**Hand-over note: wheel drive for a maker of hobby robot kits**

The customer sells small robot kits to schools and clubs. They need a DC motor gearbox module: one compact electric drive that turns a pair of wheels, slowly and in both directions. Teachers want to see the works while it runs.

**Volume and cost:** 2,000 a year. Works cost about €5, with tooling spread over three years.

**Drive**
- Supply is 3 to 6 V from the robot, which has its own reversing switch. Two leads arrive at the end away from the wheels and are soldered on.
- At 6 V: 25 mN·m at the output in normal running, and at least 50 rpm unloaded.
- Pupils block the wheels. A few seconds stalled must break nothing.

**Wheels**
- They push onto a plain round 2 mm shaft, one at each end, and each hub needs 6 mm of free shaft.
- Some robots want all the free shaft on one side, at least 12 mm. The same parts must do both.
- Up to 0.1 kg of robot rests on each shaft end.

**Fit**
- No more than 60 mm long, 60 mm across the shaft ends and 26 mm high.
- No more than 20 g.
- It is taped to a flat deck with a 40 × 20 mm pad, so nothing may stand out below.

**Use and service**
- Indoor floors, 5 to 40 °C, some dust, runs of a few minutes. No sealing is asked for.
- The motor wears out first. A teacher should be able to change it with a screwdriver and a soldering iron, without taking the gears apart.

## Design

## A narrow window for the ratio

The 20 g limit picks the motor. A 130-size can weighs about 17 g and leaves 3 g for everything else. An N20 weighs 5 g and measures 12 × 10 × 15 mm. At 6 V I take 12,000 rpm unloaded, 0.2 mN·m in work and 0.8 mN·m stalled.

With 60 % efficiency, the torque asks for a ratio of 25 / (0.2 × 0.6) = 208. The speed allows at most 12,000 / 50 = 240. I take 30/8 × (38/10)³ = 206, which repeats one spur pair three times.

| Shaft | Unloaded speed, rpm | Working torque, mN·m |
|---|---|---|
| Motor | 12,000 | 0.2 |
| Crown gear | 3,200 | 0.66 |
| Idler | 842 | 2.2 |
| Lay gear | 222 | 7.4 |
| Output | 58 | 24.7 |

Stalled, the output sees 0.8 × 206 × 0.6 = 99 mN·m.

## Four stages folded onto two axles

| Choice | Taken | Alternative | Why it loses |
|---|---|---|---|
| Stages | four | three | two spur stages of 7.4 need 74-tooth wheels, 37 mm across at module 0.5; the height limit is 26 |
| Axles | two, with loose gears | one per stage | 29.5 from terminals to crown axis + 3 × 12 + 9.8 = 75 mm; the limit is 60 |
| Motor | lengthwise | crosswise | can, cap, shaft and terminals take 23.8 mm, and the leads would leave beside a wheel |
| Right-angle stage | crown gear | worm | at about 40 % overall efficiency the output gets 0.2 × 206 × 0.4 = 16 mN·m |
| Frame | open PVC trunking | closed moulded housing | one more mould for 2,000 a year, and the works are hidden |

All spur meshes are module 0.5 on 12.0 mm centres. The crown and the lay gear turn on the lay axle. The idler turns loose on the output axle, beside the output gear, which turns that axle. Wheels are 19.6 mm across, so with the axles 13 mm up the top is at 22.8 mm.

The trunking is 23 mm wide inside, with 0.8 mm walls. Spacer tubes of 9.0 and 1.4 mm fill the gaps between gears, with 0.1 mm of play at each face.

## Turning the corner at the crown

The motor pinion's tips reach 2.6 mm from its axis and the crown's tips start at 1.7 mm. The teeth therefore overlap by 0.9 mm in a 1.2 mm deep gap. The mesh pushes the crown away from the motor. A collar behind the crown passes this to the lay axle, and a collar at the axle's far end passes it to the left bearing. Both are set with 0.02 mm of play.

## Bearings that set their own spacing

Holes drilled in the trunking would put every drilling error into three meshes. They would also be only 0.8 mm long.

At stall the output teeth carry 99 / 9.5 = 10.4 N, or 11 N along the line of pressure. The left output bearing takes 11 × 18.6 / 25 = 8 N of it, plus up to 2 N from a wheel. In a bare wall that is 10 / (2 × 0.8) = 6 MPa.

The cost aim suggests the answer: use the compound gear again, as a bearing that stands still. On each wall two of them mesh with each other, so their teeth set the 12.0 mm centres. Each bore is 5 mm long, and the pressure falls to 1 MPa. One mould then serves six gears in every module.

One bearing's wheel lies inside the wall and the other's outside. The pinions rest on the wall's milled top edge. In one direction of drive the mesh lifts the output axle, so the pair must be held down. Common glue does not hold on acetal, so a 1.5 × 4 mm dowel goes through both wheels and the wall. Its holes are 1.45 H9, at least 0.027 mm tight on an m6 pin.

## A plain shaft that can sit to one side

The output gear is pressed on a plain 2 × 50 mm axle, with no flat or knurl to fix its place. Centred, the axle leaves 7.7 mm free at each end. Pushed fully over, it leaves 15.4 mm on one side.

The bore is 1.92 mm, gauged to 1.885–1.95. I estimate that it slips at 150 mN·m new and 90 mN·m aged. So at nominal size a new fit holds when the motor stalls at 99 mN·m, and an aged one slips there. The worst case, aged with the widest bore on a 1.98 mm axle, is estimated at 90 × 0.03 / 0.08 = 34 mN·m, and at 29 when 40 °C widens the bore by 0.004 mm, still above the working load.

The output wheel is 1.8 mm wide. With a form factor of 0.28, its teeth see 10.4 / (1.8 × 0.5 × 0.28) = 41 MPa at stall. Acetal should take that briefly, not for long or often.

## Holding the motor without trusting friction

If the motor were only clamped to the rails, a knock could shift the crown mesh. A bent steel saddle locates it instead. The saddle's tongues lie in notches in the rails, and a tab stands at each end of the motor, with 0.35 mm of play in all.

A flat PVC strap over the can is the spring. Four M2 screws pull it down, with their threads in two nut blocks under the trunking's inward steps. Once the blocks are drawn up to the steps, one turn past touching bends it 0.4 mm. With E = 3,000 MPa, 6.6 mm between the can's edges and 4.4 mm from there to the screw heads, that gives about 12 N on the motor. PVC relaxes, and I expect half to remain: 6 N on a motor that weighs 0.05 N.

Loose nuts would drop at every motor change and need tweezers. Each acetal nut block therefore stands between floor and step with 0.2 mm of play, and a 1.5 × 4 mm dowel through the wall keeps it from sliding along. The saddle leaves the block 0.3 mm to move inward. The dowel reaches 0.8 mm into the wall, so it stays in its hole.

## What each piece is made of

| Piece | Material | Process | What it asks of the shape |
|---|---|---|---|
| Channel | PVC | trunking sawn, milled, drilled | cuts straight across both walls |
| Compound, crown, output gear, motor pinion | acetal | injection moulding, four moulds | teeth along the draw |
| Bearing gears, left and right | acetal | compound gear, trimmed and drilled | pin hole clocked from the teeth |
| Saddle | stainless steel 304 | laser-cut, bent | one 0.5 mm sheet, reliefs beside the lips |
| Strap | PVC | die-cut, drilled | flat, 0.8 mm |
| Spacers | stainless steel 304 | parted from drawn tube | plain ends |
| Nut blocks | acetal | strip milled, sawn, drilled and tapped | both threads from the top, pin hole between them |
| Axles, pins, screws | steel | bought | – |
| Collars | HDPE | bought | push-on |

## Building it, wiring it, changing the motor

1. Slide a nut block under each step and press its pin in through the wall. Press the output gear on its axle to a depth gauge. Add the idler, long spacer and both output bearings, and lower the shaft between the walls.
2. Build the lay shaft with collar, crown, short spacer and lay gear. Lower it and move it forward into mesh.
3. Slide on the lay bearings from the sides, press in the pins, then set the outer collars with a feeler.
4. Lay in the saddle. Press the pinion on the motor, slide it into the crown with the motor's tail raised, then lower the tail inside the rear tab.
5. Fit the strap and screws, with a drop of locking varnish at each head.

The robot's two leads are soldered to the rear terminals. No lead crosses a moving part. To change the motor, unsolder the leads, take off the strap, raise the tail and draw the motor back. The gears and the nut blocks stay in place. A pinion cannot be pressed on with a screwdriver, so spare motors are sold with the pinion already on.

## Check against the hand-over note

| Target | Verdict |
|---|---|
| 25 mN·m at 6 V | to be tested: 24.7 calculated, on an assumed efficiency; the full 25 takes 25 / (206 × 0.6) = 0.202 mN·m from a motor that stalls at 0.8 |
| 50 rpm unloaded | to be tested: 58 before gear drag |
| 0.1 kg on each end | met: one-sided and stalled, mesh and wheel bend the axle by (53 + 15) N·mm / 0.785 mm³ = 87 MPa, or about 140 MPa with 63 of torsion, against about 235 for mild steel; lifting the bearing, 2 × (8 + 1.8) N / (1.5 × 0.8) = 16 MPa at the dowel's hole in the wall, where PVC yields near 50 |
| 6 mm free, or 12 mm on one side | met: 7.7 and 15.4 mm |
| 60 × 60 × 26 mm | met: 52.2 × 50 × 22.8 mm |
| 20 g | met: motor 5, gears 4.2, channel, saddle and strap 4.1, axles 2, screws and pins 1.6, nut blocks 1, rest 0.4 = about 18 g |
| 40 × 20 mm pad | met: 50 × 22.4 mm flat |
| 3 to 6 V, both directions | met: the motor's own range, reversed by swapping polarity |
| Leads at the rear, works visible | met: the terminals stand 2.2 mm out at the end away from the wheels, and the trunking is open above the gears |
| Motor change with screwdriver and soldering iron | met: two solder joints and four screws; the gears and nut blocks stay in place, and the spare motor comes with its pinion on |
| Few seconds stalled | to be tested, and many times over, since pupils will do it often; if the output teeth tire at 41 MPa, the output wheel must be made wider |
| Dust, 5 to 40 °C, runs of a few minutes | to be tested: open teeth can pick up fluff |
| €5 | not costed: four moulds spread over 6,000 modules, the parts and the assembly time must be added up before release; served by trunking, the shared gear mould, stock axles and a saddle without a press tool |

The weak spots are the output gear's press fit, which loosens with age, the strap's relaxation, and teeth that dislike repeated stalls. The slip torque and the strap's force must still be measured on aged samples before the design is released. The bearing gears' pin holes must also be drilled true to the teeth, or the pair will not line up.

design.py (build123d, millimetres) builds the pieces and their assembly, and ends with product, the parts list, where each made piece names the folder of its shop programs. Its other words: bodies: what moves as one, the first standing still; joins: how the copies of a body hold; joints: a tree, each at 0 in the pose drawn; flexible: thin and springy; couples: gears, screws, belts and cables; order: each copy with the way it comes from, and how far; show: about six seconds of the product at work; part_of: the larger machine; yearly: how many are made in a year; spec: the ratings, loads, sizes and flows of such a product; turn: leaves its place by turning; drives: what moves each axis; tools: tool points with their payload; tolerances: datums, sizes and fits that matter, by piece.

FILE: design.py
"""PVCBOT R-N20 motor with an open four-stage gear train, whose bearings are meshed gears."""
from math import acos, cos, pi, radians, sin, sqrt, tan

from build123d import *


# Channel, cut from PVC cable trunking
CHANNEL_LENGTH = 50
CHANNEL_INSIDE = 23
WALL = 0.8
STEP_Z = 10.2  # underside of the inward step, where the nut blocks catch
STEP_IN = 1
RAIL_Z = 13
SEAT_Z = 10  # top of the walls under the bearing gears' pinions
EAR_LENGTH = 5  # the wall stands up to its shoulder between those pinions, for the pin
NOTCH_DEPTH = 0.5  # in each rail, for the saddle's tongue
NOTCH_CHAMFER = 0.4  # leads the saddle's lip in and clears its bend
WALL_CLIP = 3
CHANNEL_RADIUS = 0.3

MODULE = 0.5
PRESSURE_ANGLE = 20
TOOTH_THINNING = 0.04
WHEEL = (38, -0.35, 19.6, 17.4)
PINION = (10, 0.35, 6.2, 4.1)  # contact ratio 1.33, and 1.13 when the bores' play has opened the mesh
MOTOR_PINION = (8, 0.35, 5.2, 2.9)
CROWN_TEETH = 30

# Gears
WHEEL_WIDTH = 1.5
COMPOUND_LENGTH = 5.5
BEARING_LENGTH = 5
BEARING_TOP = 3.1  # flats of the bearing wheels, from the bore
BEARING_BACK = 3.5
BEARING_CLIP = 2
OUTPUT_WHEEL_WIDTH = 1.8  # bears the stalled motor
HUB_D = 5
HUB_LENGTH = 2.2
BOSS_D, BOSS_LENGTH = 3.8, 0.4  # thrust face of the output gear, 0.3 inside the lay wheel's tips
CROWN_D = 16
CROWN_RIM = 1
CROWN_HEIGHT = 3.2
CROWN_WEB = 1.1
CROWN_HUB_D, CROWN_HUB_HEIGHT = 6.4, 2  # at the pinion's foot
CROWN_LENGTH = 6.5
CROWN_EDGE = 0.6
CROWN_DEPTH = 1.2
CROWN_FLANKS = [(6.8, 0.35, 5), (8.2, 0.25, 27)]  # radius, tip land and flank angle of the face teeth
CROWN_TIP_X = 1.7  # from the motor's axis; the mesh runs evenly from 1.6 to 2.0
MOTOR_PINION_LENGTH = 5
ROOT_RADIUS = 0.35  # where hub and rim meet a web
DRAFT = 1

# Axles, collars, spacers and their fits
AXLE_D = 2
OUTPUT_AXLE_LENGTH = 50
LAY_AXLE_LENGTH = 30
AXLE_CHAMFER = 0.25
LOOSE_BORE = 2.05
TIGHT_BORE = 1.92  # of the output gear
TIGHT_BORE_LIMITS = [-0.035, 0.03]  # gauged, since this fit alone drives the axle
COLLAR_BORE = 1.9
MOTOR_PINION_BORE = 0.97
MOTOR_PINION_BORE_LIMITS = [-0.02, 0.04]  # gauged, so that the shaft's knurl always bites
LEAD_IN = 0.3
THRUST_EDGE = 0.1  # the mouth of a bore whose face runs on a steel spacer
END_PLAY = 0.1  # at each thrust face
SET_PLAY = 0.02  # at the two collars that the crown's mesh pushes home
RAIL_PLAY = 0.05  # from a rail's end to the lay bearing's pinion
PIN_D, PIN_LENGTH, PIN_CHAMFER = 1.5, 4, 0.15  # acetal takes no common glue, so each pair of bearing gears is pinned to its wall
PIN_BORE = 1.45  # in the bearing wheels and the nut blocks
PIN_BORE_FIT = "H9"  # gauged, since this fit alone holds the pin
PIN_DROP = 4  # below the axles, midway between them; clocked from the teeth, which line up a pair's two holes
COLLAR_D = 5.2
COLLAR_LENGTH = 2.2
COLLAR_EDGE = 0.2
TUBE_D = 3
TUBE_BORE = 2.2
TUBE_CHAMFER = 0.05

# Motor, size N20
MOTOR_D = 12
MOTOR_FLATS = 10
CAN_LENGTH = 14
CAN_EDGE = 0.9
CAN_HOLE_D, CAN_HOLE_X = 1.6, 4.5  # the N20's two unused M1.6 holes
CAN_WALL = 0.5
NOSE_D = 4
NOSE_LENGTH = 0.7
CAP_LENGTH = 1
CAP_EDGE = 0.2
CAP_BOSS_D = 5
CAP_BOSS_LENGTH = 1
CAP_SPIGOT = 2.5
CAP_POCKET_D = 8.6
LUG_WIDTH = 2
LUG_LENGTH = 1.5
STAKE = 0.5  # the can's ears, bent over the cap's lugs
CAP_RECESS_WIDTH, CAP_RECESS_HEIGHT, CAP_RECESS_DEPTH = 1.4, 0.9, 0.4
CAP_RECESS_GRID = 6, 5.6
TERMINAL_X = 3.7
TERMINAL_WIDTH = 1.2
TERMINAL_THICKNESS = 0.4
TERMINAL_LENGTH = 1.8
SHAFT_D = 1
SHAFT_LENGTH = 7
SHAFT_CHAMFER = 0.1
SHAFT_RIBS, SHAFT_RIB_D, SHAFT_RIB_WIDTH, SHAFT_RIB_LENGTH = 8, 1.06, 0.1, 3  # knurl under the pinion
BUSH_D = 3
BUSH_LENGTH = 1.2
BUSH_BORE = 1.04
MAGNET_BORE = 8.3
MAGNET_ARC = 100
MAGNET_LENGTH = 9
POLES = 3
CORE_D = 7.9
CORE_LENGTH = 6
CORE_Z = -5.8  # middle of core and magnets
CORE_HUB_D = 2.2
POLE_WIDTH = 1
SHOE_THICKNESS = 0.5
SHOE_ARC = 96
COIL_FROM, COIL_TO = 1.2, 3  # radii
COIL_BUILD = 1.1
COMMUTATOR_D = 1.8
COMMUTATOR_SLOT = 0.1
VARISTOR_D, VARISTOR_THICKNESS = 5, 0.6
BRUSH_THICKNESS, BRUSH_WIDTH = 0.1, 1
BRUSH_Z = -12.8
BRUSH_PRESS = 0.03

# Motor mount
STRAP_WIDTH = 10.4
STRAP_CLIP = 1
STRAP_RADIUS, STRAP_SLOPE = 50, 6  # its bow over the can, and the slope of its ends
SADDLE_SHEET = 0.5
SADDLE_LENGTH = 23.5
SADDLE_WIDTH = 9
SADDLE_CLIP = 0.4
SADDLE_SEAT = 11.9  # between the legs, which end below the can's widest line and touch its flanks
SADDLE_RADIUS = 2.5
BEND_RADIUS = 0.5
SADDLE_PLAY = 0.05  # to the notches' ends and to both sides of each rail
TONGUE_WIDTH = 7.8  # of the flange where it crosses the rail
LIP_WIDTH, LIP_DROP = 1.8, 1.2
LIP_RELIEF_WIDTH, LIP_RELIEF_DEPTH = 0.5, 0.25
FRONT_STOP = (5, 2.5, 0.1)  # width, height and play of the tab ahead of the can, under its nose
REAR_STOP = (3, 1.3, 0.25)  # the same behind the cap, under its boss
SCREW_D = 2
SCREW_PITCH = 0.4
SCREW_LENGTH = 12
SCREW_HEAD_D, SCREW_HEAD_HEIGHT = 3.5, 1.3
SCREW_HEAD_EDGE = 0.6
RECESS_D, RECESS_WIDTH, RECESS_DEPTH = 2.4, 0.7, 1.1
SCREW_HOLE = 2.2
SCREW_SPACING = 5.2
BLOCK_WIDTH, BLOCK_LENGTH, BLOCK_HEIGHT = 4.7, 9.2, 9.2  # nut block, 0.2 lower than the room between floor and step
BLOCK_CLIP = 0.5  # clears the channel's inside corner
BLOCK_EDGE = 2  # from the block's outer face to its threads
BLOCK_PLAY = 0.05  # to the wall
BLOCK_PIN_DROP = 2  # from the block's top to its pin, midway between the threads
THREAD_DEPTH = 5

# Places
AXLE_Z = 13
LAY_Y = 2.3
MOTOR_Y = -10.4  # front of the can
MOTOR_PINION_Y = -8.2
MOUNT_Y = -17.5
CENTRES = MODULE * ((WHEEL[0] + PINION[0]) / 2 + WHEEL[1] + PINION[1])
OUTPUT_Y = LAY_Y + CENTRES
PIN_Y, PIN_Z = LAY_Y + CENTRES / 2, AXLE_Z - PIN_DROP
RAIL_END_Y = LAY_Y - PINION[2] / 2 - RAIL_PLAY
CHANNEL_WIDTH = CHANNEL_INSIDE + 2 * WALL
RAIL_OUTSIDE_X = CHANNEL_INSIDE / 2 - STEP_IN + WALL
SHOULDER_Z = STEP_Z + WALL
PIN_X = (CHANNEL_INSIDE + WALL) / 2
BLOCK_PIN_Z = STEP_Z - BLOCK_PIN_DROP
# Middles of the pins: two in the bearing gears, then two in the nut blocks, flush with the wall's outside
PIN_PLACES = [(way * PIN_X, PIN_Y, PIN_Z) for way in (-1, 1)] + [(way * (CHANNEL_WIDTH - PIN_LENGTH) / 2, MOUNT_Y, BLOCK_PIN_Z) for way in (-1, 1)]
OUTPUT_BEARING_X = CHANNEL_INSIDE / 2 - WHEEL_WIDTH
LAY_BEARING_X = CHANNEL_WIDTH / 2 + WHEEL_WIDTH
OUTPUT_COLLAR_X = OUTPUT_BEARING_X + BEARING_LENGTH + END_PLAY
LAY_COLLAR_X = -LAY_BEARING_X - SET_PLAY
LAY_AXLE_X = LAY_BEARING_X - LAY_AXLE_LENGTH  # flush with the right bearing, so that a flat anvil backs it
LAY_GEAR_X = -LAY_BEARING_X + BEARING_LENGTH + END_PLAY + COMPOUND_LENGTH
IDLER_X = LAY_GEAR_X - WHEEL_WIDTH + COMPOUND_LENGTH
OUTPUT_GEAR_X = IDLER_X - COMPOUND_LENGTH - END_PLAY - BOSS_LENGTH
CROWN_X = CROWN_TIP_X + CROWN_HEIGHT
LONG_SPACER = OUTPUT_BEARING_X - IDLER_X - 2 * END_PLAY
SHORT_SPACER = CROWN_X - CROWN_LENGTH - LAY_GEAR_X - 2 * END_PLAY
FLANGE_Z = RAIL_Z - NOTCH_DEPTH
SADDLE_DEPTH = FLANGE_Z - AXLE_Z + MOTOR_FLATS / 2
NOTCH_LENGTH = TONGUE_WIDTH + 2 * SADDLE_PLAY
TONGUE_X = RAIL_OUTSIDE_X - WALL - SADDLE_PLAY
LIP_X = RAIL_OUTSIDE_X + SADDLE_PLAY
LIP_ROOT_X = LIP_X - BEND_RADIUS - LIP_RELIEF_DEPTH
FLAT_EDGE_X = sqrt(MOTOR_D**2 - MOTOR_FLATS**2) / 2  # the strap bears on both edges of the can's flat
STRAP_Z = AXLE_Z + MOTOR_FLATS / 2 + STRAP_RADIUS - sqrt(STRAP_RADIUS**2 - FLAT_EDGE_X**2)
STRAP_END = CHANNEL_WIDTH / 2 - (STRAP_RADIUS + WALL / 2) * radians(STRAP_SLOPE)  # straight beyond the bow
SCREW_X = CHANNEL_INSIDE / 2 - BLOCK_PLAY - BLOCK_EDGE
SCREW_HOLES = [(x, y) for x in (-SCREW_X, SCREW_X) for y in (-SCREW_SPACING / 2, SCREW_SPACING / 2)]
STRAP_HOLE = SCREW_X / cos(radians(STRAP_SLOPE)) - (STRAP_RADIUS + WALL / 2) * tan(radians(STRAP_SLOPE))  # along the straight end
SCREW_Z = STRAP_Z - STRAP_RADIUS + (STRAP_RADIUS + WALL) / cos(radians(STRAP_SLOPE)) - (SCREW_X - SCREW_HEAD_D / 2) * tan(radians(STRAP_SLOPE))
MOTOR_BACK = -CAN_LENGTH - CAP_LENGTH
# The saddle's tabs: the way from its middle, the distance of the stop face, width, height
MOTOR_STOPS = [(1, MOTOR_Y - MOUNT_Y + FRONT_STOP[2], *FRONT_STOP[:2]), (-1, MOUNT_Y - MOTOR_Y - MOTOR_BACK + REAR_STOP[2], *REAR_STOP[:2])]
REAR_BUSH_Z = MOTOR_BACK - CAP_BOSS_LENGTH / 2
COMMUTATOR_Z = REAR_BUSH_Z + BUSH_LENGTH + END_PLAY
COMMUTATOR_LENGTH = CORE_Z - CORE_LENGTH / 2 - COIL_BUILD - VARISTOR_THICKNESS - COMMUTATOR_Z

SPUR_RATIO = WHEEL[0] / PINION[0]
CROWN_RATIO = CROWN_TEETH / MOTOR_PINION[0]
RATIO = CROWN_RATIO * SPUR_RATIO**3
EFFICIENCY = 0.6
MOTOR_RPM = 12000
MOTOR_RATED, MOTOR_STALL = 0.0002, 0.0008  # N m
RATED_TORQUE, STALL_TORQUE = (round(torque * RATIO * EFFICIENCY, 3) for torque in (MOTOR_RATED, MOTOR_STALL))

UP = (Align.CENTER, Align.CENTER, Align.MIN)
DOWN = (Align.CENTER, Align.CENTER, Align.MAX)


def polar(radius, angle):
    return radius * cos(angle), radius * sin(angle)


def gear_outline(teeth, shift, tip_d, root_d, phase=0):
    """Involute teeth with round roots. Phase 0 puts a tooth on +x, 0.5 a gap."""
    pressure = radians(PRESSURE_ANGLE)
    base = MODULE * teeth / 2 * cos(pressure)
    root = root_d / 2
    foot = max(base, root + 0.25 * MODULE)
    pitch = 2 * pi / teeth

    def half(radius):
        roll = acos(min(1, base / radius))
        return (pi / 2 + 2 * shift * tan(pressure) - TOOTH_THINNING / MODULE) / teeth + tan(pressure) - pressure - tan(roll) + roll

    radii = [foot + (tip_d / 2 - foot) * k / 4 for k in range(5)]
    with BuildSketch() as outline:
        with BuildLine():
            for k in range(teeth):
                middle = (k + phase) * pitch
                rise = [polar(r, middle - half(r)) for r in radii]
                fall = [polar(r, middle + half(r)) for r in reversed(radii)]
                Spline(rise)
                ThreePointArc(rise[-1], polar(tip_d / 2, middle), fall[0])
                Spline(fall)
                ThreePointArc(fall[-1], polar(root, middle + pitch / 2), polar(foot, middle + pitch - half(foot)))
        make_face()
    return outline.sketch


def bore(d, start, end, start_edge=LEAD_IN, end_edge=LEAD_IN):
    """The room of a bore along z, with a chamfer at both mouths."""
    r = d / 2
    with BuildPart(mode=Mode.PRIVATE) as room:
        with BuildSketch(Plane.XZ):
            Polygon((0, start), (r + start_edge, start), (r, start + start_edge), (r, end - end_edge), (r + end_edge, end), (0, end), align=None)
        revolve(axis=Axis.Z)
    return room.part


def channel_section():
    """Floor, walls, inward steps and rails of the trunking, as (x, z)."""
    inner, outer = CHANNEL_INSIDE / 2, CHANNEL_WIDTH / 2
    rail, shoulder = inner - STEP_IN, SHOULDER_Z
    side = [(outer, 0), (outer, shoulder), (rail + WALL, shoulder), (rail + WALL, RAIL_Z), (rail, RAIL_Z), (rail, STEP_Z), (inner, STEP_Z), (inner, WALL)]
    with BuildSketch() as section:
        Polygon(*side, *[(-x, z) for x, z in reversed(side)], align=None)
        for x, z, radius in [(outer, 0, CHANNEL_RADIUS + WALL), (inner, WALL, CHANNEL_RADIUS), (outer, shoulder, 2 * CHANNEL_RADIUS), (rail + WALL, shoulder, CHANNEL_RADIUS)]:
            fillet([v for v in section.vertices() if abs(abs(v.X) - x) + abs(v.Y - z) < 1e-6], radius)
    return section.sketch


def make_channel():
    end, ear_from, ear_to = CHANNEL_LENGTH / 2, PIN_Y - EAR_LENGTH / 2, PIN_Y + EAR_LENGTH / 2
    with BuildPart() as channel:
        extrude(Plane.XZ * channel_section(), amount=end, both=True)
        # the seats of the bearing gears, the clipped corners, the saddle's notch and the pins' holes
        with BuildSketch(Plane.YZ):
            Polygon((RAIL_END_Y, SEAT_Z), (ear_from, SEAT_Z), (ear_from, RAIL_Z), (RAIL_END_Y, RAIL_Z), align=None)
            Polygon((ear_to, SEAT_Z), (end - WALL_CLIP, SEAT_Z), (end, SEAT_Z - WALL_CLIP), (end, RAIL_Z), (ear_to, RAIL_Z), align=None)
            Polygon((-end, RAIL_Z - WALL_CLIP), (WALL_CLIP - end, RAIL_Z), (-end, RAIL_Z), align=None)
            with Locations((MOUNT_Y, FLANGE_Z)):
                Rectangle(NOTCH_LENGTH, NOTCH_DEPTH, align=(Align.CENTER, Align.MIN))
            with Locations((PIN_Y, PIN_Z), (MOUNT_Y, BLOCK_PIN_Z)):
                Circle(PIN_D / 2)
        extrude(amount=CHANNEL_WIDTH, both=True, mode=Mode.SUBTRACT)
        # steps and rails cut away between the ears
        with Locations((0, PIN_Y, SEAT_Z)):
            Box(CHANNEL_INSIDE, EAR_LENGTH, RAIL_Z, align=UP, mode=Mode.SUBTRACT)
        # the notch's outer edge, chamfered where the lip passes
        with BuildSketch(Plane.XY.offset(FLANGE_Z)):
            with Locations(*[(way * (RAIL_OUTSIDE_X + NOTCH_CHAMFER), MOUNT_Y) for way in (-1, 1)]):
                SlotCenterToCenter(LIP_WIDTH + 2 * LIP_RELIEF_WIDTH, 4 * NOTCH_CHAMFER, rotation=90)
        extrude(amount=-1.5 * NOTCH_CHAMFER, taper=45, mode=Mode.SUBTRACT)
    return channel.part


def make_compound_gear():
    with BuildPart() as gear:
        extrude(gear_outline(*WHEEL, phase=0.5), amount=WHEEL_WIDTH)
        extrude(gear_outline(*PINION), amount=COMPOUND_LENGTH)
        add(bore(LOOSE_BORE, 0, COMPOUND_LENGTH, start_edge=THRUST_EDGE), mode=Mode.SUBTRACT)
    return gear.part


def make_left_bearing_gear():
    """A compound gear, trimmed, that stands still. Its wheel meshes with its twin's pinion, which sets the axles' distance.
    Both pinions lie on the wall, and one pin through both wheels and the wall holds them down."""
    reach, blank = WHEEL[2], make_compound_gear()
    with BuildPart() as gear:
        add(blank)
        with BuildSketch():
            Polygon((-BEARING_BACK, -reach), (reach, -reach), (reach, BEARING_TOP), (BEARING_CLIP - BEARING_BACK, BEARING_TOP), (-BEARING_BACK, BEARING_TOP - BEARING_CLIP), align=None)
        extrude(amount=BEARING_LENGTH, mode=Mode.INTERSECT)
        add(bore(LOOSE_BORE, 0, BEARING_LENGTH, start_edge=THRUST_EDGE), mode=Mode.SUBTRACT)
        with Locations((CENTRES / 2, -PIN_DROP)):
            Hole(PIN_BORE / 2)
    return gear.part


def make_right_bearing_gear():
    left = make_left_bearing_gear()
    with BuildPart() as gear:
        mirror(left, about=Plane.XZ)
    return gear.part


def make_pin():
    """Dowel pin, ISO 2338."""
    with BuildPart() as pin:
        Cylinder(PIN_D / 2, PIN_LENGTH, align=UP)
        chamfer(pin.edges().filter_by(GeomType.CIRCLE), PIN_CHAMFER)
    return pin.part


def make_output_gear():
    """Its long hub is pressed on the plain axle, 0.08 tight, so the axle can be set centred or to one side.
    It slips at about 0.15 N m when new and 0.09 when aged, against 0.025 rated, which spares the teeth in a jam."""
    with BuildPart() as gear:
        extrude(gear_outline(*WHEEL, phase=0.5), amount=OUTPUT_WHEEL_WIDTH)
        with BuildSketch(Plane.XY.offset(-BOSS_LENGTH)):
            Circle(BOSS_D / 2)
        extrude(amount=BOSS_LENGTH)
        with BuildSketch(Plane.XY.offset(OUTPUT_WHEEL_WIDTH)):
            Circle(HUB_D / 2)
        extrude(amount=HUB_LENGTH, taper=DRAFT)
        hub_edges = gear.edges().filter_by(GeomType.CIRCLE).filter_by(lambda edge: edge.is_closed)
        fillet(hub_edges.filter_by_position(Axis.Z, 0, OUTPUT_WHEEL_WIDTH), ROOT_RADIUS)
        add(bore(TIGHT_BORE, -BOSS_LENGTH, OUTPUT_WHEEL_WIDTH + HUB_LENGTH), mode=Mode.SUBTRACT)
    return gear.part


def crown_gap():
    """One gap between the crown's face teeth; its flanks lean more toward the outside."""
    floor, top = CROWN_HEIGHT - CROWN_DEPTH, CROWN_HEIGHT
    with BuildPart(mode=Mode.PRIVATE) as gap:
        for radius, land, angle in CROWN_FLANKS:
            mouth = pi * radius / CROWN_TEETH - land / 2
            bottom = mouth - CROWN_DEPTH * tan(radians(angle))
            with BuildSketch(Plane.YZ.offset(radius)):
                Polygon((-bottom, floor), (bottom, floor), (mouth, top), (-mouth, top), align=None)
        loft(ruled=True)
    return gap.part


def make_crown_gear():
    outer, inner, hub = CROWN_D / 2, CROWN_D / 2 - CROWN_RIM, CROWN_HUB_D / 2
    lean = (CROWN_HEIGHT - CROWN_WEB) * tan(radians(DRAFT))
    with BuildPart() as gear:
        with BuildSketch(Plane.XZ) as cup:
            Polygon((0, 0), (outer, 0), (outer - lean, CROWN_HEIGHT), (inner, CROWN_HEIGHT), (inner - lean, CROWN_WEB), (hub, CROWN_WEB), (hub, CROWN_HUB_HEIGHT), (0, CROWN_HUB_HEIGHT), align=None)
            fillet([cup.vertices().sort_by_distance((r, CROWN_WEB))[0] for r in (inner, hub)], ROOT_RADIUS)
            fillet(cup.vertices().sort_by(Axis.X)[-1], CROWN_EDGE)
        revolve(axis=Axis.Z)
        with PolarLocations(0, CROWN_TEETH):
            add(crown_gap(), mode=Mode.SUBTRACT)
        extrude(gear_outline(*PINION), amount=CROWN_LENGTH)
        add(bore(LOOSE_BORE, 0, CROWN_LENGTH, end_edge=THRUST_EDGE), mode=Mode.SUBTRACT)
    return gear.part


def make_motor_pinion():
    with BuildPart() as gear:
        extrude(gear_outline(*MOTOR_PINION), amount=MOTOR_PINION_LENGTH)
        add(bore(MOTOR_PINION_BORE, 0, MOTOR_PINION_LENGTH), mode=Mode.SUBTRACT)
    return gear.part


def make_collar():
    """Stock sleeve for 2 mm toy axles. It carries no torque, and is pushed along to set the play."""
    with BuildPart() as collar:
        with BuildSketch():
            Circle(COLLAR_D / 2)
        extrude(amount=COLLAR_LENGTH, taper=DRAFT)
        fillet(collar.edges().sort_by(Axis.Z)[-1], COLLAR_EDGE)
        add(bore(COLLAR_BORE, 0, COLLAR_LENGTH), mode=Mode.SUBTRACT)
    return collar.part


def axle(length):
    with BuildPart() as rod:
        Cylinder(AXLE_D / 2, length, align=UP)
        chamfer(rod.edges().filter_by(GeomType.CIRCLE), AXLE_CHAMFER)
    return rod.part


def make_output_axle():
    """Both ends are plain 2 mm, for push-on toy wheels and cranks."""
    return axle(OUTPUT_AXLE_LENGTH)


def make_lay_axle():
    return axle(LAY_AXLE_LENGTH)


def spacer(length):
    with BuildPart() as tube:
        Cylinder(TUBE_D / 2, length, align=UP)
        chamfer(tube.edges().filter_by(GeomType.CIRCLE), TUBE_CHAMFER)
        Hole(TUBE_BORE / 2)
    return tube.part


def make_long_spacer():
    return spacer(LONG_SPACER)


def make_short_spacer():
    return spacer(SHORT_SPACER)


def strap_end(way):
    """Where the strap's bow runs out, on its underside; x points along the straight end."""
    return Pos(0, 0, -STRAP_RADIUS) * Rot(0, way * STRAP_SLOPE, 0) * Location((0, 0, STRAP_RADIUS), (0, 0, 90 - 90 * way))


def make_strap():
    """Cut flat, and drawn as the screws bow it over the can. It is the clamp's spring: 0.4 of bow at the heads gives 12 N on the motor."""
    tips = [(strap_end(1) * Pos(STRAP_END, 0, z)).position for z in (0, WALL)]
    ridges = [(STRAP_RADIUS + z) / cos(radians(STRAP_SLOPE)) - STRAP_RADIUS for z in (0, WALL)]
    with BuildPart() as strap:
        with BuildSketch(Plane.XZ) as section:
            Polygon((0, ridges[0]), *[(tip.X, tip.Z) for tip in tips], (0, ridges[1]), *[(-tip.X, tip.Z) for tip in reversed(tips)], align=None)
            for ridge, radius in zip(ridges, (STRAP_RADIUS, STRAP_RADIUS + WALL)):
                fillet(section.vertices().sort_by_distance((0, ridge))[0], radius)
        extrude(amount=STRAP_WIDTH / 2, both=True)
        chamfer(strap.edges().filter_by(lambda edge: abs(edge.length - WALL) < 1e-6), STRAP_CLIP)
        with Locations(strap_end(-1), strap_end(1)):
            with Locations((STRAP_HOLE, -SCREW_SPACING / 2), (STRAP_HOLE, SCREW_SPACING / 2)):
                Hole(SCREW_HOLE / 2)
    return strap.part


def bent_strip(corners, bends):
    """The section of a bent strip; bends are (x, y, radius) at its corners."""
    with BuildSketch() as section:
        Polygon(*corners, align=None)
        for x, y, radius in bends:
            fillet(section.vertices().sort_by_distance((x, y))[0], radius)
    return section.sketch


def make_saddle():
    """Seat for an N20 motor, 12 x 10 x 15. The can lies on the floor, between two tabs.
    Each flange's tongue lies in a rail's notch, at z = 0, with its shoulders inside the rail and a lip outside."""
    t, r, leg, tip, floor = SADDLE_SHEET, BEND_RADIUS, SADDLE_SEAT / 2, SADDLE_LENGTH / 2, -SADDLE_DEPTH
    side = [(leg + t, floor - t), (leg + t, 0), (tip, 0), (tip, t), (leg, t), (leg, floor)]
    bends = [(leg + t, floor - t, SADDLE_RADIUS + t), (leg, floor, SADDLE_RADIUS), (leg + t, 0, r), (leg, t, r + t)]
    trough = bent_strip(side + [(-x, z) for x, z in reversed(side)], bends + [(-x, z, radius) for x, z, radius in bends])
    lip = bent_strip([(LIP_ROOT_X, 0), (LIP_X, 0), (LIP_X, -LIP_DROP), (LIP_X + t, -LIP_DROP), (LIP_X + t, t), (LIP_ROOT_X, t)], [(LIP_X, 0, r), (LIP_X + t, t, r + t)])
    tabs = [bent_strip([(0, floor - t), (y + t, floor - t), (y + t, floor + height), (y, floor + height), (y, floor), (0, floor)], [(y, floor, r), (y + t, floor - t, r + t)])
            for _, y, _, height in MOTOR_STOPS]
    with BuildPart() as saddle:
        extrude(Plane.XZ * trough, amount=SADDLE_WIDTH / 2, both=True)
        with BuildSketch():
            with PolarLocations(TONGUE_X, 2):
                Rectangle(tip, SADDLE_WIDTH, align=(Align.MIN, Align.CENTER))
            Rectangle(4 * tip, TONGUE_WIDTH, mode=Mode.SUBTRACT)
        extrude(amount=t, mode=Mode.SUBTRACT)
        ends = saddle.edges().filter_by(Axis.Z).group_by(Axis.X)
        chamfer(ends[0] + ends[-1], SADDLE_CLIP)
        with Locations(*SCREW_HOLES):
            Hole(SCREW_HOLE / 2)
        # lips, between reliefs
        with BuildSketch():
            with PolarLocations(LIP_ROOT_X, 2):
                Rectangle(tip, LIP_WIDTH + 2 * LIP_RELIEF_WIDTH, align=(Align.MIN, Align.CENTER))
        extrude(amount=t, mode=Mode.SUBTRACT)
        for turn in (0, 180):
            extrude(Rot(0, 0, turn) * (Plane.XZ * lip), amount=LIP_WIDTH / 2, both=True)
        # tabs at both ends of the motor
        for tab, (way, _, width, _) in zip(tabs, MOTOR_STOPS):
            extrude(Rot(0, 0, 90 * way) * (Plane.XZ * tab), amount=width / 2, both=True)
    return saddle.part


def make_screw():
    """Pan head with cross recess, JIS B1111 M2."""
    floor = SCREW_HEAD_HEIGHT - RECESS_DEPTH
    with BuildPart() as screw:
        Cylinder(SCREW_HEAD_D / 2, SCREW_HEAD_HEIGHT, align=UP)
        fillet(screw.edges().sort_by(Axis.Z)[-1], SCREW_HEAD_EDGE)
        Cylinder(SCREW_D / 2, SCREW_LENGTH, align=DOWN)
        chamfer(screw.edges().sort_by(Axis.Z)[0], 0.6 * SCREW_PITCH)
        for plane in (Plane.XZ, Plane.YZ):
            with BuildSketch(plane):
                Polygon((-RECESS_WIDTH / 2, floor), (RECESS_WIDTH / 2, floor), (RECESS_D / 2, SCREW_HEAD_HEIGHT), (-RECESS_D / 2, SCREW_HEAD_HEIGHT), align=None)
            extrude(amount=RECESS_WIDTH / 2, both=True, mode=Mode.SUBTRACT)
        with Locations((0, 0, floor)):
            Cone(RECESS_WIDTH / 3, RECESS_D / 3, RECESS_DEPTH, align=UP, mode=Mode.SUBTRACT)
    return screw.part


def make_nut_block():
    """Two M2 threads that stay under the step when the screws are out. Its top is at z = 0, and x points to the wall.
    Floor, step, wall and saddle surround it, and a pin through the wall keeps it from sliding along."""
    inner = BLOCK_EDGE - BLOCK_WIDTH
    with BuildPart() as block:
        with BuildSketch(Plane.XZ):
            Polygon((inner, 0), (inner, -BLOCK_HEIGHT), (BLOCK_EDGE - BLOCK_CLIP, -BLOCK_HEIGHT), (BLOCK_EDGE, BLOCK_CLIP - BLOCK_HEIGHT), (BLOCK_EDGE, 0), align=None)
        extrude(amount=BLOCK_LENGTH / 2, both=True)
        with Locations((0, -SCREW_SPACING / 2, 0), (0, SCREW_SPACING / 2, 0)):
            Cylinder(SCREW_D / 2, THREAD_DEPTH, align=DOWN, mode=Mode.SUBTRACT)
        with BuildSketch(Plane.YZ):
            with Locations((0, -BLOCK_PIN_DROP)):
                Circle(PIN_BORE / 2)
        extrude(amount=BLOCK_WIDTH, both=True, mode=Mode.SUBTRACT)
    return block.part


# The motor is bought whole. Its parts share one origin: the middle of the can's front, with the shaft toward +z.
def can_outline(inset=0):
    with BuildSketch() as outline:
        Circle(MOTOR_D / 2 - inset)
        Rectangle(MOTOR_D, MOTOR_FLATS - 2 * inset, mode=Mode.INTERSECT)
    return outline.sketch


def sector(inner_d, outer_d, arc):
    """Part of a ring, centred on +x."""
    with BuildSketch() as outline:
        Circle(outer_d / 2)
        Circle(inner_d / 2, mode=Mode.SUBTRACT)
        Polygon((0, 0), polar(outer_d, radians(-arc / 2)), (outer_d, 0), polar(outer_d, radians(arc / 2)), align=None, mode=Mode.INTERSECT)
    return outline.sketch


def make_motor_can():
    with BuildPart() as can:
        extrude(can_outline(), amount=-CAN_LENGTH)
        fillet(can.faces().sort_by(Axis.Z)[-1].edges(), CAN_EDGE)
        extrude(Plane.XY.offset(-CAN_WALL) * can_outline(CAN_WALL), amount=-CAN_LENGTH, mode=Mode.SUBTRACT)
        fillet(can.edges().filter_by_position(Axis.Z, -CAN_WALL - 0.01, -CAN_WALL + 0.01).filter_by(Plane.XY), CAN_EDGE - CAN_WALL)
        with PolarLocations(CAN_HOLE_X, 2):
            Hole(CAN_HOLE_D / 2, depth=2 * CAN_WALL)
        Cylinder(NOSE_D / 2, NOSE_LENGTH, align=UP)
        Hole(BUSH_D / 2)
        with Locations((0, 0, -CAN_LENGTH)):  # notches for the cap's lugs
            Box(2 * MOTOR_D, LUG_WIDTH, LUG_LENGTH, align=UP, mode=Mode.SUBTRACT)
        with BuildSketch(Plane.XY.offset(-CAN_LENGTH)):  # ears, staked over the lugs
            with GridLocations(0, LUG_WIDTH, 1, 2):
                Rectangle(MOTOR_D, 2 * STAKE)
            Circle(MOTOR_D / 2, mode=Mode.INTERSECT)
            Circle(MOTOR_D / 2 - CAN_WALL, mode=Mode.SUBTRACT)
        extrude(amount=-STAKE)
    return can.part


def make_motor_cap():
    rim = Plane.XY.offset(-CAN_LENGTH)
    with BuildPart() as cap:
        extrude(Plane.XY.offset(MOTOR_BACK) * can_outline(), amount=CAP_LENGTH + LUG_LENGTH)
        chamfer(cap.faces().sort_by(Axis.Z)[0].edges(), CAP_EDGE)
        with BuildSketch(rim):
            with Locations((0, (MOTOR_D + LUG_WIDTH) / 2), (0, -(MOTOR_D + LUG_WIDTH) / 2)):
                Rectangle(2 * MOTOR_D, MOTOR_D)
        extrude(amount=LUG_LENGTH, mode=Mode.SUBTRACT)
        extrude(rim * can_outline(CAN_WALL), amount=CAP_SPIGOT)
        with BuildSketch(rim):  # notches for the can's ears
            Rectangle(2 * MOTOR_D, LUG_WIDTH + 2 * STAKE)
            Circle(MOTOR_D / 2 - CAN_WALL, mode=Mode.SUBTRACT)
        extrude(amount=-CAP_LENGTH, mode=Mode.SUBTRACT)
        with BuildSketch(Plane.XY.offset(MOTOR_BACK)):
            with GridLocations(*CAP_RECESS_GRID, 2, 2):
                Rectangle(CAP_RECESS_WIDTH, CAP_RECESS_HEIGHT)
        extrude(amount=CAP_RECESS_DEPTH, mode=Mode.SUBTRACT)
        with Locations((0, 0, MOTOR_BACK)):
            Cylinder(CAP_BOSS_D / 2, CAP_BOSS_LENGTH, align=DOWN)
        chamfer(cap.edges().sort_by(Axis.Z)[0], CAP_EDGE)
        with Locations(rim):
            Cylinder(CAP_POCKET_D / 2, CAP_SPIGOT, align=UP, mode=Mode.SUBTRACT)
        with Locations((0, 0, REAR_BUSH_Z)):
            Cylinder(BUSH_D / 2, CAP_SPIGOT, align=UP, mode=Mode.SUBTRACT)
        with BuildSketch(rim):
            with PolarLocations(TERMINAL_X, 2):
                Rectangle(TERMINAL_THICKNESS, TERMINAL_WIDTH)
        extrude(amount=-CAP_LENGTH, mode=Mode.SUBTRACT)
    return cap.part


def make_motor_terminal():
    """Solder lug outside, brush leaf inside."""
    tip, top = MOTOR_BACK - TERMINAL_LENGTH, BRUSH_Z + BRUSH_WIDTH / 2
    leaf = COMMUTATOR_D / 2 - BRUSH_PRESS
    with BuildPart() as terminal:
        with BuildSketch(Plane.YZ.offset(TERMINAL_X)) as lug:
            with Locations((0, (tip + top) / 2)):
                Rectangle(TERMINAL_WIDTH, top - tip)
            fillet(lug.vertices().group_by(Axis.Y)[0], TERMINAL_WIDTH / 3)
            with Locations((0, tip + TERMINAL_WIDTH * 0.6)):
                Circle(TERMINAL_WIDTH / 4, mode=Mode.SUBTRACT)
        extrude(amount=TERMINAL_THICKNESS / 2, both=True)
        with BuildSketch(Plane.XY.offset(top)):
            with Locations((TERMINAL_X, 0)):
                Rectangle(TERMINAL_THICKNESS, leaf, align=(Align.CENTER, Align.MIN))
            with Locations((TERMINAL_X + TERMINAL_THICKNESS / 2, leaf)):
                Rectangle(TERMINAL_X + leaf, BRUSH_THICKNESS, align=(Align.MAX, Align.MIN))
        extrude(amount=-BRUSH_WIDTH)
    return terminal.part


def make_motor_magnet():
    with BuildPart() as magnet:
        extrude(Plane.XY.offset(CORE_Z) * sector(MAGNET_BORE, MOTOR_D - 2 * CAN_WALL, MAGNET_ARC), amount=MAGNET_LENGTH / 2, both=True)
    return magnet.part


def make_motor_bush():
    with BuildPart() as bush:
        Cylinder(BUSH_D / 2, BUSH_LENGTH, align=UP)
        Hole(BUSH_BORE / 2)
    return bush.part


def make_motor_shaft():
    with BuildPart() as shaft:
        with Locations((0, 0, SHAFT_LENGTH)):
            Cylinder(SHAFT_D / 2, SHAFT_LENGTH - REAR_BUSH_Z - END_PLAY, align=DOWN)
        chamfer(shaft.edges().filter_by(GeomType.CIRCLE), SHAFT_CHAMFER)
        with Locations((0, 0, MOTOR_PINION_Y - MOTOR_Y + MOTOR_PINION_LENGTH / 2)):
            with PolarLocations(0, SHAFT_RIBS // 2, start_angle=180 / SHAFT_RIBS, angular_range=180):
                Box(SHAFT_RIB_D, SHAFT_RIB_WIDTH, SHAFT_RIB_LENGTH)
    return shaft.part


def make_motor_core():
    """Three-pole lamination stack, with the sleeve that takes the thrust at the front bush."""
    with BuildPart() as core:
        with BuildSketch(Plane.XY.offset(CORE_Z)):
            Circle(CORE_HUB_D / 2)
            with PolarLocations(0, POLES):
                Rectangle((CORE_D - SHOE_THICKNESS) / 2, POLE_WIDTH, align=(Align.MIN, Align.CENTER))
                add(sector(CORE_D - 2 * SHOE_THICKNESS, CORE_D, SHOE_ARC))
        extrude(amount=CORE_LENGTH / 2, both=True)
        with Locations((0, 0, CORE_Z)):
            Cylinder(COMMUTATOR_D / 2, NOSE_LENGTH - BUSH_LENGTH - END_PLAY - CORE_Z, align=UP)
        Hole(SHAFT_D / 2)
    return core.part


def make_motor_coil():
    with BuildPart() as coil:
        with BuildSketch(Plane.YZ.offset(COIL_FROM)):
            with Locations((0, CORE_Z)):
                RectangleRounded(POLE_WIDTH + 2 * COIL_BUILD, CORE_LENGTH + 2 * COIL_BUILD, COIL_BUILD)
                Rectangle(POLE_WIDTH, CORE_LENGTH, mode=Mode.SUBTRACT)
        extrude(amount=COIL_TO - COIL_FROM)
    return coil.part


def make_motor_commutator():
    """Three segments on a sleeve; the coils' ends are soldered at its varistor ring."""
    with BuildPart() as commutator:
        with Locations((0, 0, COMMUTATOR_Z)):
            Cylinder(COMMUTATOR_D / 2, COMMUTATOR_LENGTH, align=UP)
            with PolarLocations(COMMUTATOR_D / 2, POLES):
                Box(2 * COMMUTATOR_SLOT, COMMUTATOR_SLOT, COMMUTATOR_LENGTH, align=UP, mode=Mode.SUBTRACT)
        with Locations((0, 0, COMMUTATOR_Z + COMMUTATOR_LENGTH)):
            Cylinder(VARISTOR_D / 2, VARISTOR_THICKNESS, align=UP)
            Hole(SHAFT_D / 2)
    return commutator.part


def on_lay(x, way):
    """A place on the lay axle: the piece's z points along way, its x at the output axle."""
    return Location(Plane((x, LAY_Y, AXLE_Z), x_dir=(0, 1, 0), z_dir=(way, 0, 0)))


def on_output(x, way):
    """A place on the output axle: the piece's z points along way, its x at the lay axle."""
    return Location(Plane((x, OUTPUT_Y, AXLE_Z), x_dir=(0, -1, 0), z_dir=(way, 0, 0)))


def on_motor(z=0, turn=0):
    """A place on the motor's axis, z ahead of the can."""
    return Location(Plane((0, MOTOR_Y + z, AXLE_Z), x_dir=(1, 0, 0), z_dir=(0, 1, 0))) * Rot(0, 0, turn)


def on_screws(z, turn=(0, 0, 0)):
    return [Location((x, MOUNT_Y + y, z), turn) for x, y in SCREW_HOLES]


if __name__ == "__main__":
    left_bearing, right_bearing = make_left_bearing_gear(), make_right_bearing_gear()
    compound, collar = make_compound_gear(), make_collar()
    screw, block, pin = make_screw(), make_nut_block(), make_pin()
    magnet, bush, terminal, coil = make_motor_magnet(), make_motor_bush(), make_motor_terminal(), make_motor_coil()
    assembly = Compound(children=[
        Location((0, 0, 0)) * make_channel(),  # Channel-1
        on_output(-OUTPUT_BEARING_X, -1) * left_bearing,  # Left bearing gear-1
        on_lay(-LAY_BEARING_X, 1) * left_bearing,  # Left bearing gear-2
        on_output(OUTPUT_BEARING_X, 1) * right_bearing,  # Right bearing gear-1
        on_lay(LAY_BEARING_X, -1) * right_bearing,  # Right bearing gear-2
        *[Location((x - PIN_LENGTH / 2, y, z), (0, 90, 0)) * pin for x, y, z in PIN_PLACES],  # Pin
        on_output(-OUTPUT_AXLE_LENGTH / 2, 1) * make_output_axle(),  # Output axle-1
        on_output(OUTPUT_GEAR_X, -1) * make_output_gear(),  # Output gear-1
        on_output(IDLER_X, -1) * compound,  # Compound gear-1
        on_output(IDLER_X + END_PLAY, 1) * make_long_spacer(),  # Long spacer-1
        on_output(-OUTPUT_COLLAR_X, -1) * collar,  # Collar-1
        on_output(OUTPUT_COLLAR_X, 1) * collar,  # Collar-2
        on_lay(LAY_AXLE_X, 1) * make_lay_axle(),  # Lay axle-1
        on_lay(LAY_GEAR_X, -1) * compound,  # Compound gear-2
        on_lay(LAY_GEAR_X + END_PLAY, 1) * make_short_spacer(),  # Short spacer-1
        on_lay(CROWN_X, -1) * make_crown_gear(),  # Crown gear-1
        on_lay(LAY_COLLAR_X, -1) * collar,  # Collar-3
        on_lay(CROWN_X + SET_PLAY, 1) * collar,  # Collar-4
        on_motor() * make_motor_can(),  # Motor can-1
        on_motor() * make_motor_cap(),  # Motor cap-1
        *[on_motor(turn=turn) * terminal for turn in (0, 180)],  # Motor terminal
        *[on_motor(turn=turn) * magnet for turn in (0, 180)],  # Motor magnet
        *[on_motor(z) * bush for z in (NOSE_LENGTH - BUSH_LENGTH, REAR_BUSH_Z)],  # Motor bush
        on_motor() * make_motor_shaft(),  # Motor shaft-1
        on_motor() * make_motor_core(),  # Motor core-1
        *[on_motor(turn=k * 360 / POLES) * coil for k in range(POLES)],  # Motor coil
        on_motor() * make_motor_commutator(),  # Motor commutator-1
        on_motor(MOTOR_PINION_Y - MOTOR_Y) * make_motor_pinion(),  # Motor pinion-1
        Location((0, MOUNT_Y, FLANGE_Z)) * make_saddle(),  # Saddle-1
        Location((0, MOUNT_Y, STRAP_Z)) * make_strap(),  # Strap-1
        *[place * screw for place in on_screws(SCREW_Z, (0, 0, 45))],  # Screw
        *[Location((way * SCREW_X, MOUNT_Y, STEP_Z), (0, 0, 90 - 90 * way)) * block for way in (-1, 1)],  # Nut block
    ])


def copies(name, count):
    return [f"{name}-{k + 1}" for k in range(count)]


def put(names, way, travel):
    return {"put": names if isinstance(names, list) else [names], "from": way, "travel": travel}


def hinge(name, moves, y, axis):
    return {"name": name, "type": "hinge", "on": "frame", "moves": moves, "at": [0, y, AXLE_Z], "axis": axis}


MOTOR = "DC motor N20 3-6 V 0.25 W with knurled shaft"
STATOR = ["Motor can-1", "Motor cap-1", *copies("Motor terminal", 2), *copies("Motor magnet", 2), *copies("Motor bush", 2)]
ROTOR = ["Motor shaft-1", "Motor core-1", *copies("Motor coil", POLES), "Motor commutator-1"]
LEFT, RIGHT, ABOVE, FRONT, REAR = [-1, 0, 0], [1, 0, 0], [0, 0, 1], [0, 1, 0], [0, -1, 0]
CROWN_MESH_Y, MOTOR_TILT = LAY_Y - MODULE * CROWN_TEETH / 2, 6
GEAR_WHITE, TRUNKING_WHITE = "#f4f4f2 plastic", "#e9e5da plastic"

product = {
    "name": "PVCBOT R-DC motor gearbox module",
    "yearly": 2000,
    "part_of": "small hobby robot",
    "pieces": {
        "Channel": {"folder": "channel", "material": "PVC", "finish": TRUNKING_WHITE},
        "Strap": {"folder": "strap", "material": "PVC", "finish": TRUNKING_WHITE, "flexible": True},
        "Saddle": {"folder": "saddle", "material": "stainless steel 304", "finish": "stainless steel"},
        "Left bearing gear": {"folder": "left_bearing_gear", "material": "acetal (POM)", "finish": GEAR_WHITE},
        "Right bearing gear": {"folder": "right_bearing_gear", "material": "acetal (POM)", "finish": GEAR_WHITE},
        "Output gear": {"folder": "output_gear", "material": "acetal (POM)", "finish": GEAR_WHITE},
        "Compound gear": {"folder": "compound_gear", "material": "acetal (POM)", "finish": GEAR_WHITE},
        "Crown gear": {"folder": "crown_gear", "material": "acetal (POM)", "finish": GEAR_WHITE},
        "Motor pinion": {"folder": "motor_pinion", "material": "acetal (POM)", "finish": GEAR_WHITE},
        "Collar": {"bought": "push-on sleeve for 2 mm toy axles", "material": "HDPE", "finish": "#f59a0c plastic", "grams": 0.04},
        "Output axle": {"bought": "toy axle 2 x 50, plated steel", "material": "steel", "finish": "nickel", "grams": 1.23},
        "Lay axle": {"bought": "toy axle 2 x 30, plated steel", "material": "steel", "finish": "nickel", "grams": 0.74},
        "Pin": {"bought": "ISO2338 1.5x4", "finish": "steel"},
        "Long spacer": {"folder": "long_spacer", "material": "stainless steel 304", "finish": "stainless steel"},
        "Short spacer": {"folder": "short_spacer", "material": "stainless steel 304", "finish": "stainless steel"},
        "Screw": {"bought": "pan head screw, cross recess, JIS B1111 M2x12", "material": "steel", "finish": "nickel", "grams": 0.35,
                  "threads": [{"male": True, "d": SCREW_D, "pitch": SCREW_PITCH, "from": [0, 0, 0], "to": [0, 0, -SCREW_LENGTH]}]},
        "Nut block": {"folder": "nut_block", "material": "acetal (POM)", "finish": GEAR_WHITE,
                      "threads": [{"male": False, "d": SCREW_D, "pitch": SCREW_PITCH, "from": [0, way * SCREW_SPACING / 2, 0], "to": [0, way * SCREW_SPACING / 2, -THREAD_DEPTH]} for way in (-1, 1)]},
        "Motor can": {"bought": MOTOR, "material": "steel", "finish": "zinc steel", "grams": 2},
        "Motor cap": {"bought": MOTOR, "material": "PA6", "finish": "black plastic", "grams": 0.2},
        "Motor terminal": {"bought": MOTOR, "material": "phosphor bronze", "finish": "tin", "grams": 0.02},
        "Motor magnet": {"bought": MOTOR, "material": "ferrite", "finish": "dark grey plastic", "grams": 0.5},
        "Motor bush": {"bought": MOTOR, "material": "sintered bronze", "finish": "bronze", "grams": 0.05},
        "Motor shaft": {"bought": MOTOR, "material": "steel", "finish": "steel", "grams": 0.14},
        "Motor core": {"bought": MOTOR, "material": "steel", "finish": "steel", "grams": 0.9},
        "Motor coil": {"bought": MOTOR, "material": "copper", "finish": "copper", "grams": 0.2},
        "Motor commutator": {"bought": MOTOR, "material": "copper", "finish": "copper", "grams": 0.08},
    },
    "tolerances": {
        "Output gear": {"features": [{"at": [0, 0, OUTPUT_WHEEL_WIDTH], "size": TIGHT_BORE_LIMITS}]},
        "Motor pinion": {"features": [{"at": [0, 0, MOTOR_PINION_LENGTH / 2], "size": MOTOR_PINION_BORE_LIMITS}]},
        "Left bearing gear": {"features": [{"at": [CENTRES / 2, -PIN_DROP, WHEEL_WIDTH / 2], "size": PIN_BORE_FIT}]},
        "Right bearing gear": {"features": [{"at": [CENTRES / 2, PIN_DROP, WHEEL_WIDTH / 2], "size": PIN_BORE_FIT}]},
        "Nut block": {"features": [{"at": [BLOCK_EDGE - BLOCK_WIDTH / 2, 0, -BLOCK_PIN_DROP], "size": PIN_BORE_FIT}]},
    },
    "bodies": {
        "frame": ["Channel-1"],  # with the lay axle and the two spacers on the axles, which lie loose and may creep round
        "output": ["Output axle-1", "Output gear-1", "Collar-1", "Collar-2"],
        "lay gear": ["Compound gear-2"],
        "idler": ["Compound gear-1"],
        "crown": ["Crown gear-1"],
        "rotor": [*ROTOR, "Motor pinion-1"],
    },
    "joins": [
        *[[name, "Pin-1", "press"] for name in copies("Left bearing gear", 2)],
        *[[name, "Pin-2", "press"] for name in copies("Right bearing gear", 2)],
        ["Nut block-1", "Pin-3", "press"],
        ["Nut block-2", "Pin-4", "press"],
        *[[name, "Output axle-1", "press"] for name in ("Output gear-1", "Collar-1", "Collar-2")],
        *[[name, "Lay axle-1", "press"] for name in ("Collar-3", "Collar-4")],
        ["Motor pinion-1", "Motor shaft-1", "press"],
    ],
    "joints": [
        hinge("output", "output", OUTPUT_Y, RIGHT),
        hinge("lay gear", "lay gear", LAY_Y, RIGHT),
        hinge("idler", "idler", OUTPUT_Y, RIGHT),  # it runs on the turning output axle; its angle is counted from the frame
        hinge("crown", "crown", LAY_Y, RIGHT),
        hinge("motor", "rotor", MOTOR_Y, FRONT),
    ],
    "couples": [
        {"follows": "lay gear", "drive": "output", "ratio": -SPUR_RATIO, "between": ["Compound gear-2", "Output gear-1"]},
        {"follows": "idler", "drive": "lay gear", "ratio": -SPUR_RATIO, "between": ["Compound gear-1", "Compound gear-2"]},
        {"follows": "crown", "drive": "idler", "ratio": -SPUR_RATIO, "between": ["Crown gear-1", "Compound gear-1"]},
        {"follows": "motor", "drive": "crown", "ratio": CROWN_RATIO, "between": ["Motor pinion-1", "Crown gear-1"]},
    ],
    # Supply: one rail, 3 to 6 V from the host robot, which carries the switch or H-bridge and the fuse.
    # At 6 V the motor draws 0.03 A idle, 0.07 A at the rated torque and 0.2 A stalled. The speed is that without load.
    # The module has no leads of its own: the host's two are soldered to the motor's terminals.
    "drives": [{"joint": "output", "by": ["Motor can-1", "Motor shaft-1"], "rated": RATED_TORQUE, "peak": STALL_TORQUE, "speed": round(MOTOR_RPM * 6 / RATIO), "brake": False}],
    "tools": [{"on": "Output axle-1", "at": [way * OUTPUT_AXLE_LENGTH / 2, OUTPUT_Y, AXLE_Z], "payload_kg": 0.1} for way in (-1, 1)],
    "order": [
        {"put": ["Channel-1"]},
        # An anvil between the walls backs each nut block while its pin is pressed in
        put("Nut block-1", REAR, 15),
        put("Pin-3", LEFT, 10),
        put("Nut block-2", REAR, 15),
        put("Pin-4", RIGHT, 10),
        # The output gear is pressed to a depth gauge, and each collar to a feeler. Each shaft is carried level, by its two ends
        {"group": "output shaft", "steps": [
            {"put": ["Output axle-1"]},
            put("Output gear-1", LEFT, 25),
            put("Left bearing gear-1", LEFT, 20),
            put("Compound gear-1", RIGHT, 35),
            put("Long spacer-1", RIGHT, 30),
            put("Right bearing gear-1", RIGHT, 20),
        ]},
        put("@output shaft", ABOVE, 25),  # its bearings slide inward a little to pass the walls, and then out against them
        {"group": "lay shaft", "steps": [
            {"put": ["Lay axle-1"]},
            put("Collar-4", RIGHT, 15),
            put("Crown gear-1", LEFT, 25),
            put("Short spacer-1", LEFT, 20),
            put("Compound gear-2", LEFT, 20),
        ]},
        {"put": ["@lay shaft"], "path": [[0, -1.5, 0], [0, 0, 25]]},
        put("Left bearing gear-2", LEFT, 15),
        put("Pin-1", LEFT, 10),
        put("Right bearing gear-2", RIGHT, 15),
        put("Pin-2", RIGHT, 10),
        put(["Collar-1", "Collar-3"], LEFT, 15),
        put("Collar-2", RIGHT, 15),
        put("Saddle-1", ABOVE, 15),
        {"group": "motor", "steps": [
            {"put": STATOR + ROTOR},
            put("Motor pinion-1", FRONT, 10),
        ]},
        # The pinion slides into the crown with the motor's tail raised; the tail is then lowered inside the rear tab
        {**put("@motor", [0, *polar(1, radians(180 - MOTOR_TILT))], 25), "turn": {"at": [0, CROWN_MESH_Y, AXLE_Z], "axis": LEFT, "angle": MOTOR_TILT}},
        put("Strap-1", ABOVE, 10),
        # Each screw gets a drop of locking varnish at its head.
        # The screws are set by angle, one turn after their heads touch and the block is drawn up to its step: 3 N each, under 1 MPa on the step
        *[put(f"Screw-{k}", ABOVE, 15) for k in (2, 4, 1, 3)],
    ],
    "show": [
        {"move": {"output": 8}, "seconds": 1.5, "steady": True},
        {"move": {"output": 360}, "seconds": 3, "steady": True},
        {"move": {"output": 180}, "seconds": 1.5, "steady": True},
    ],
    "spec": {
        "grams": 18,
        "volts": 6,
        "size": [50, 52, 23],
        "loads": [{"joint": "output", "newton_metres": RATED_TORQUE}],
    },
}
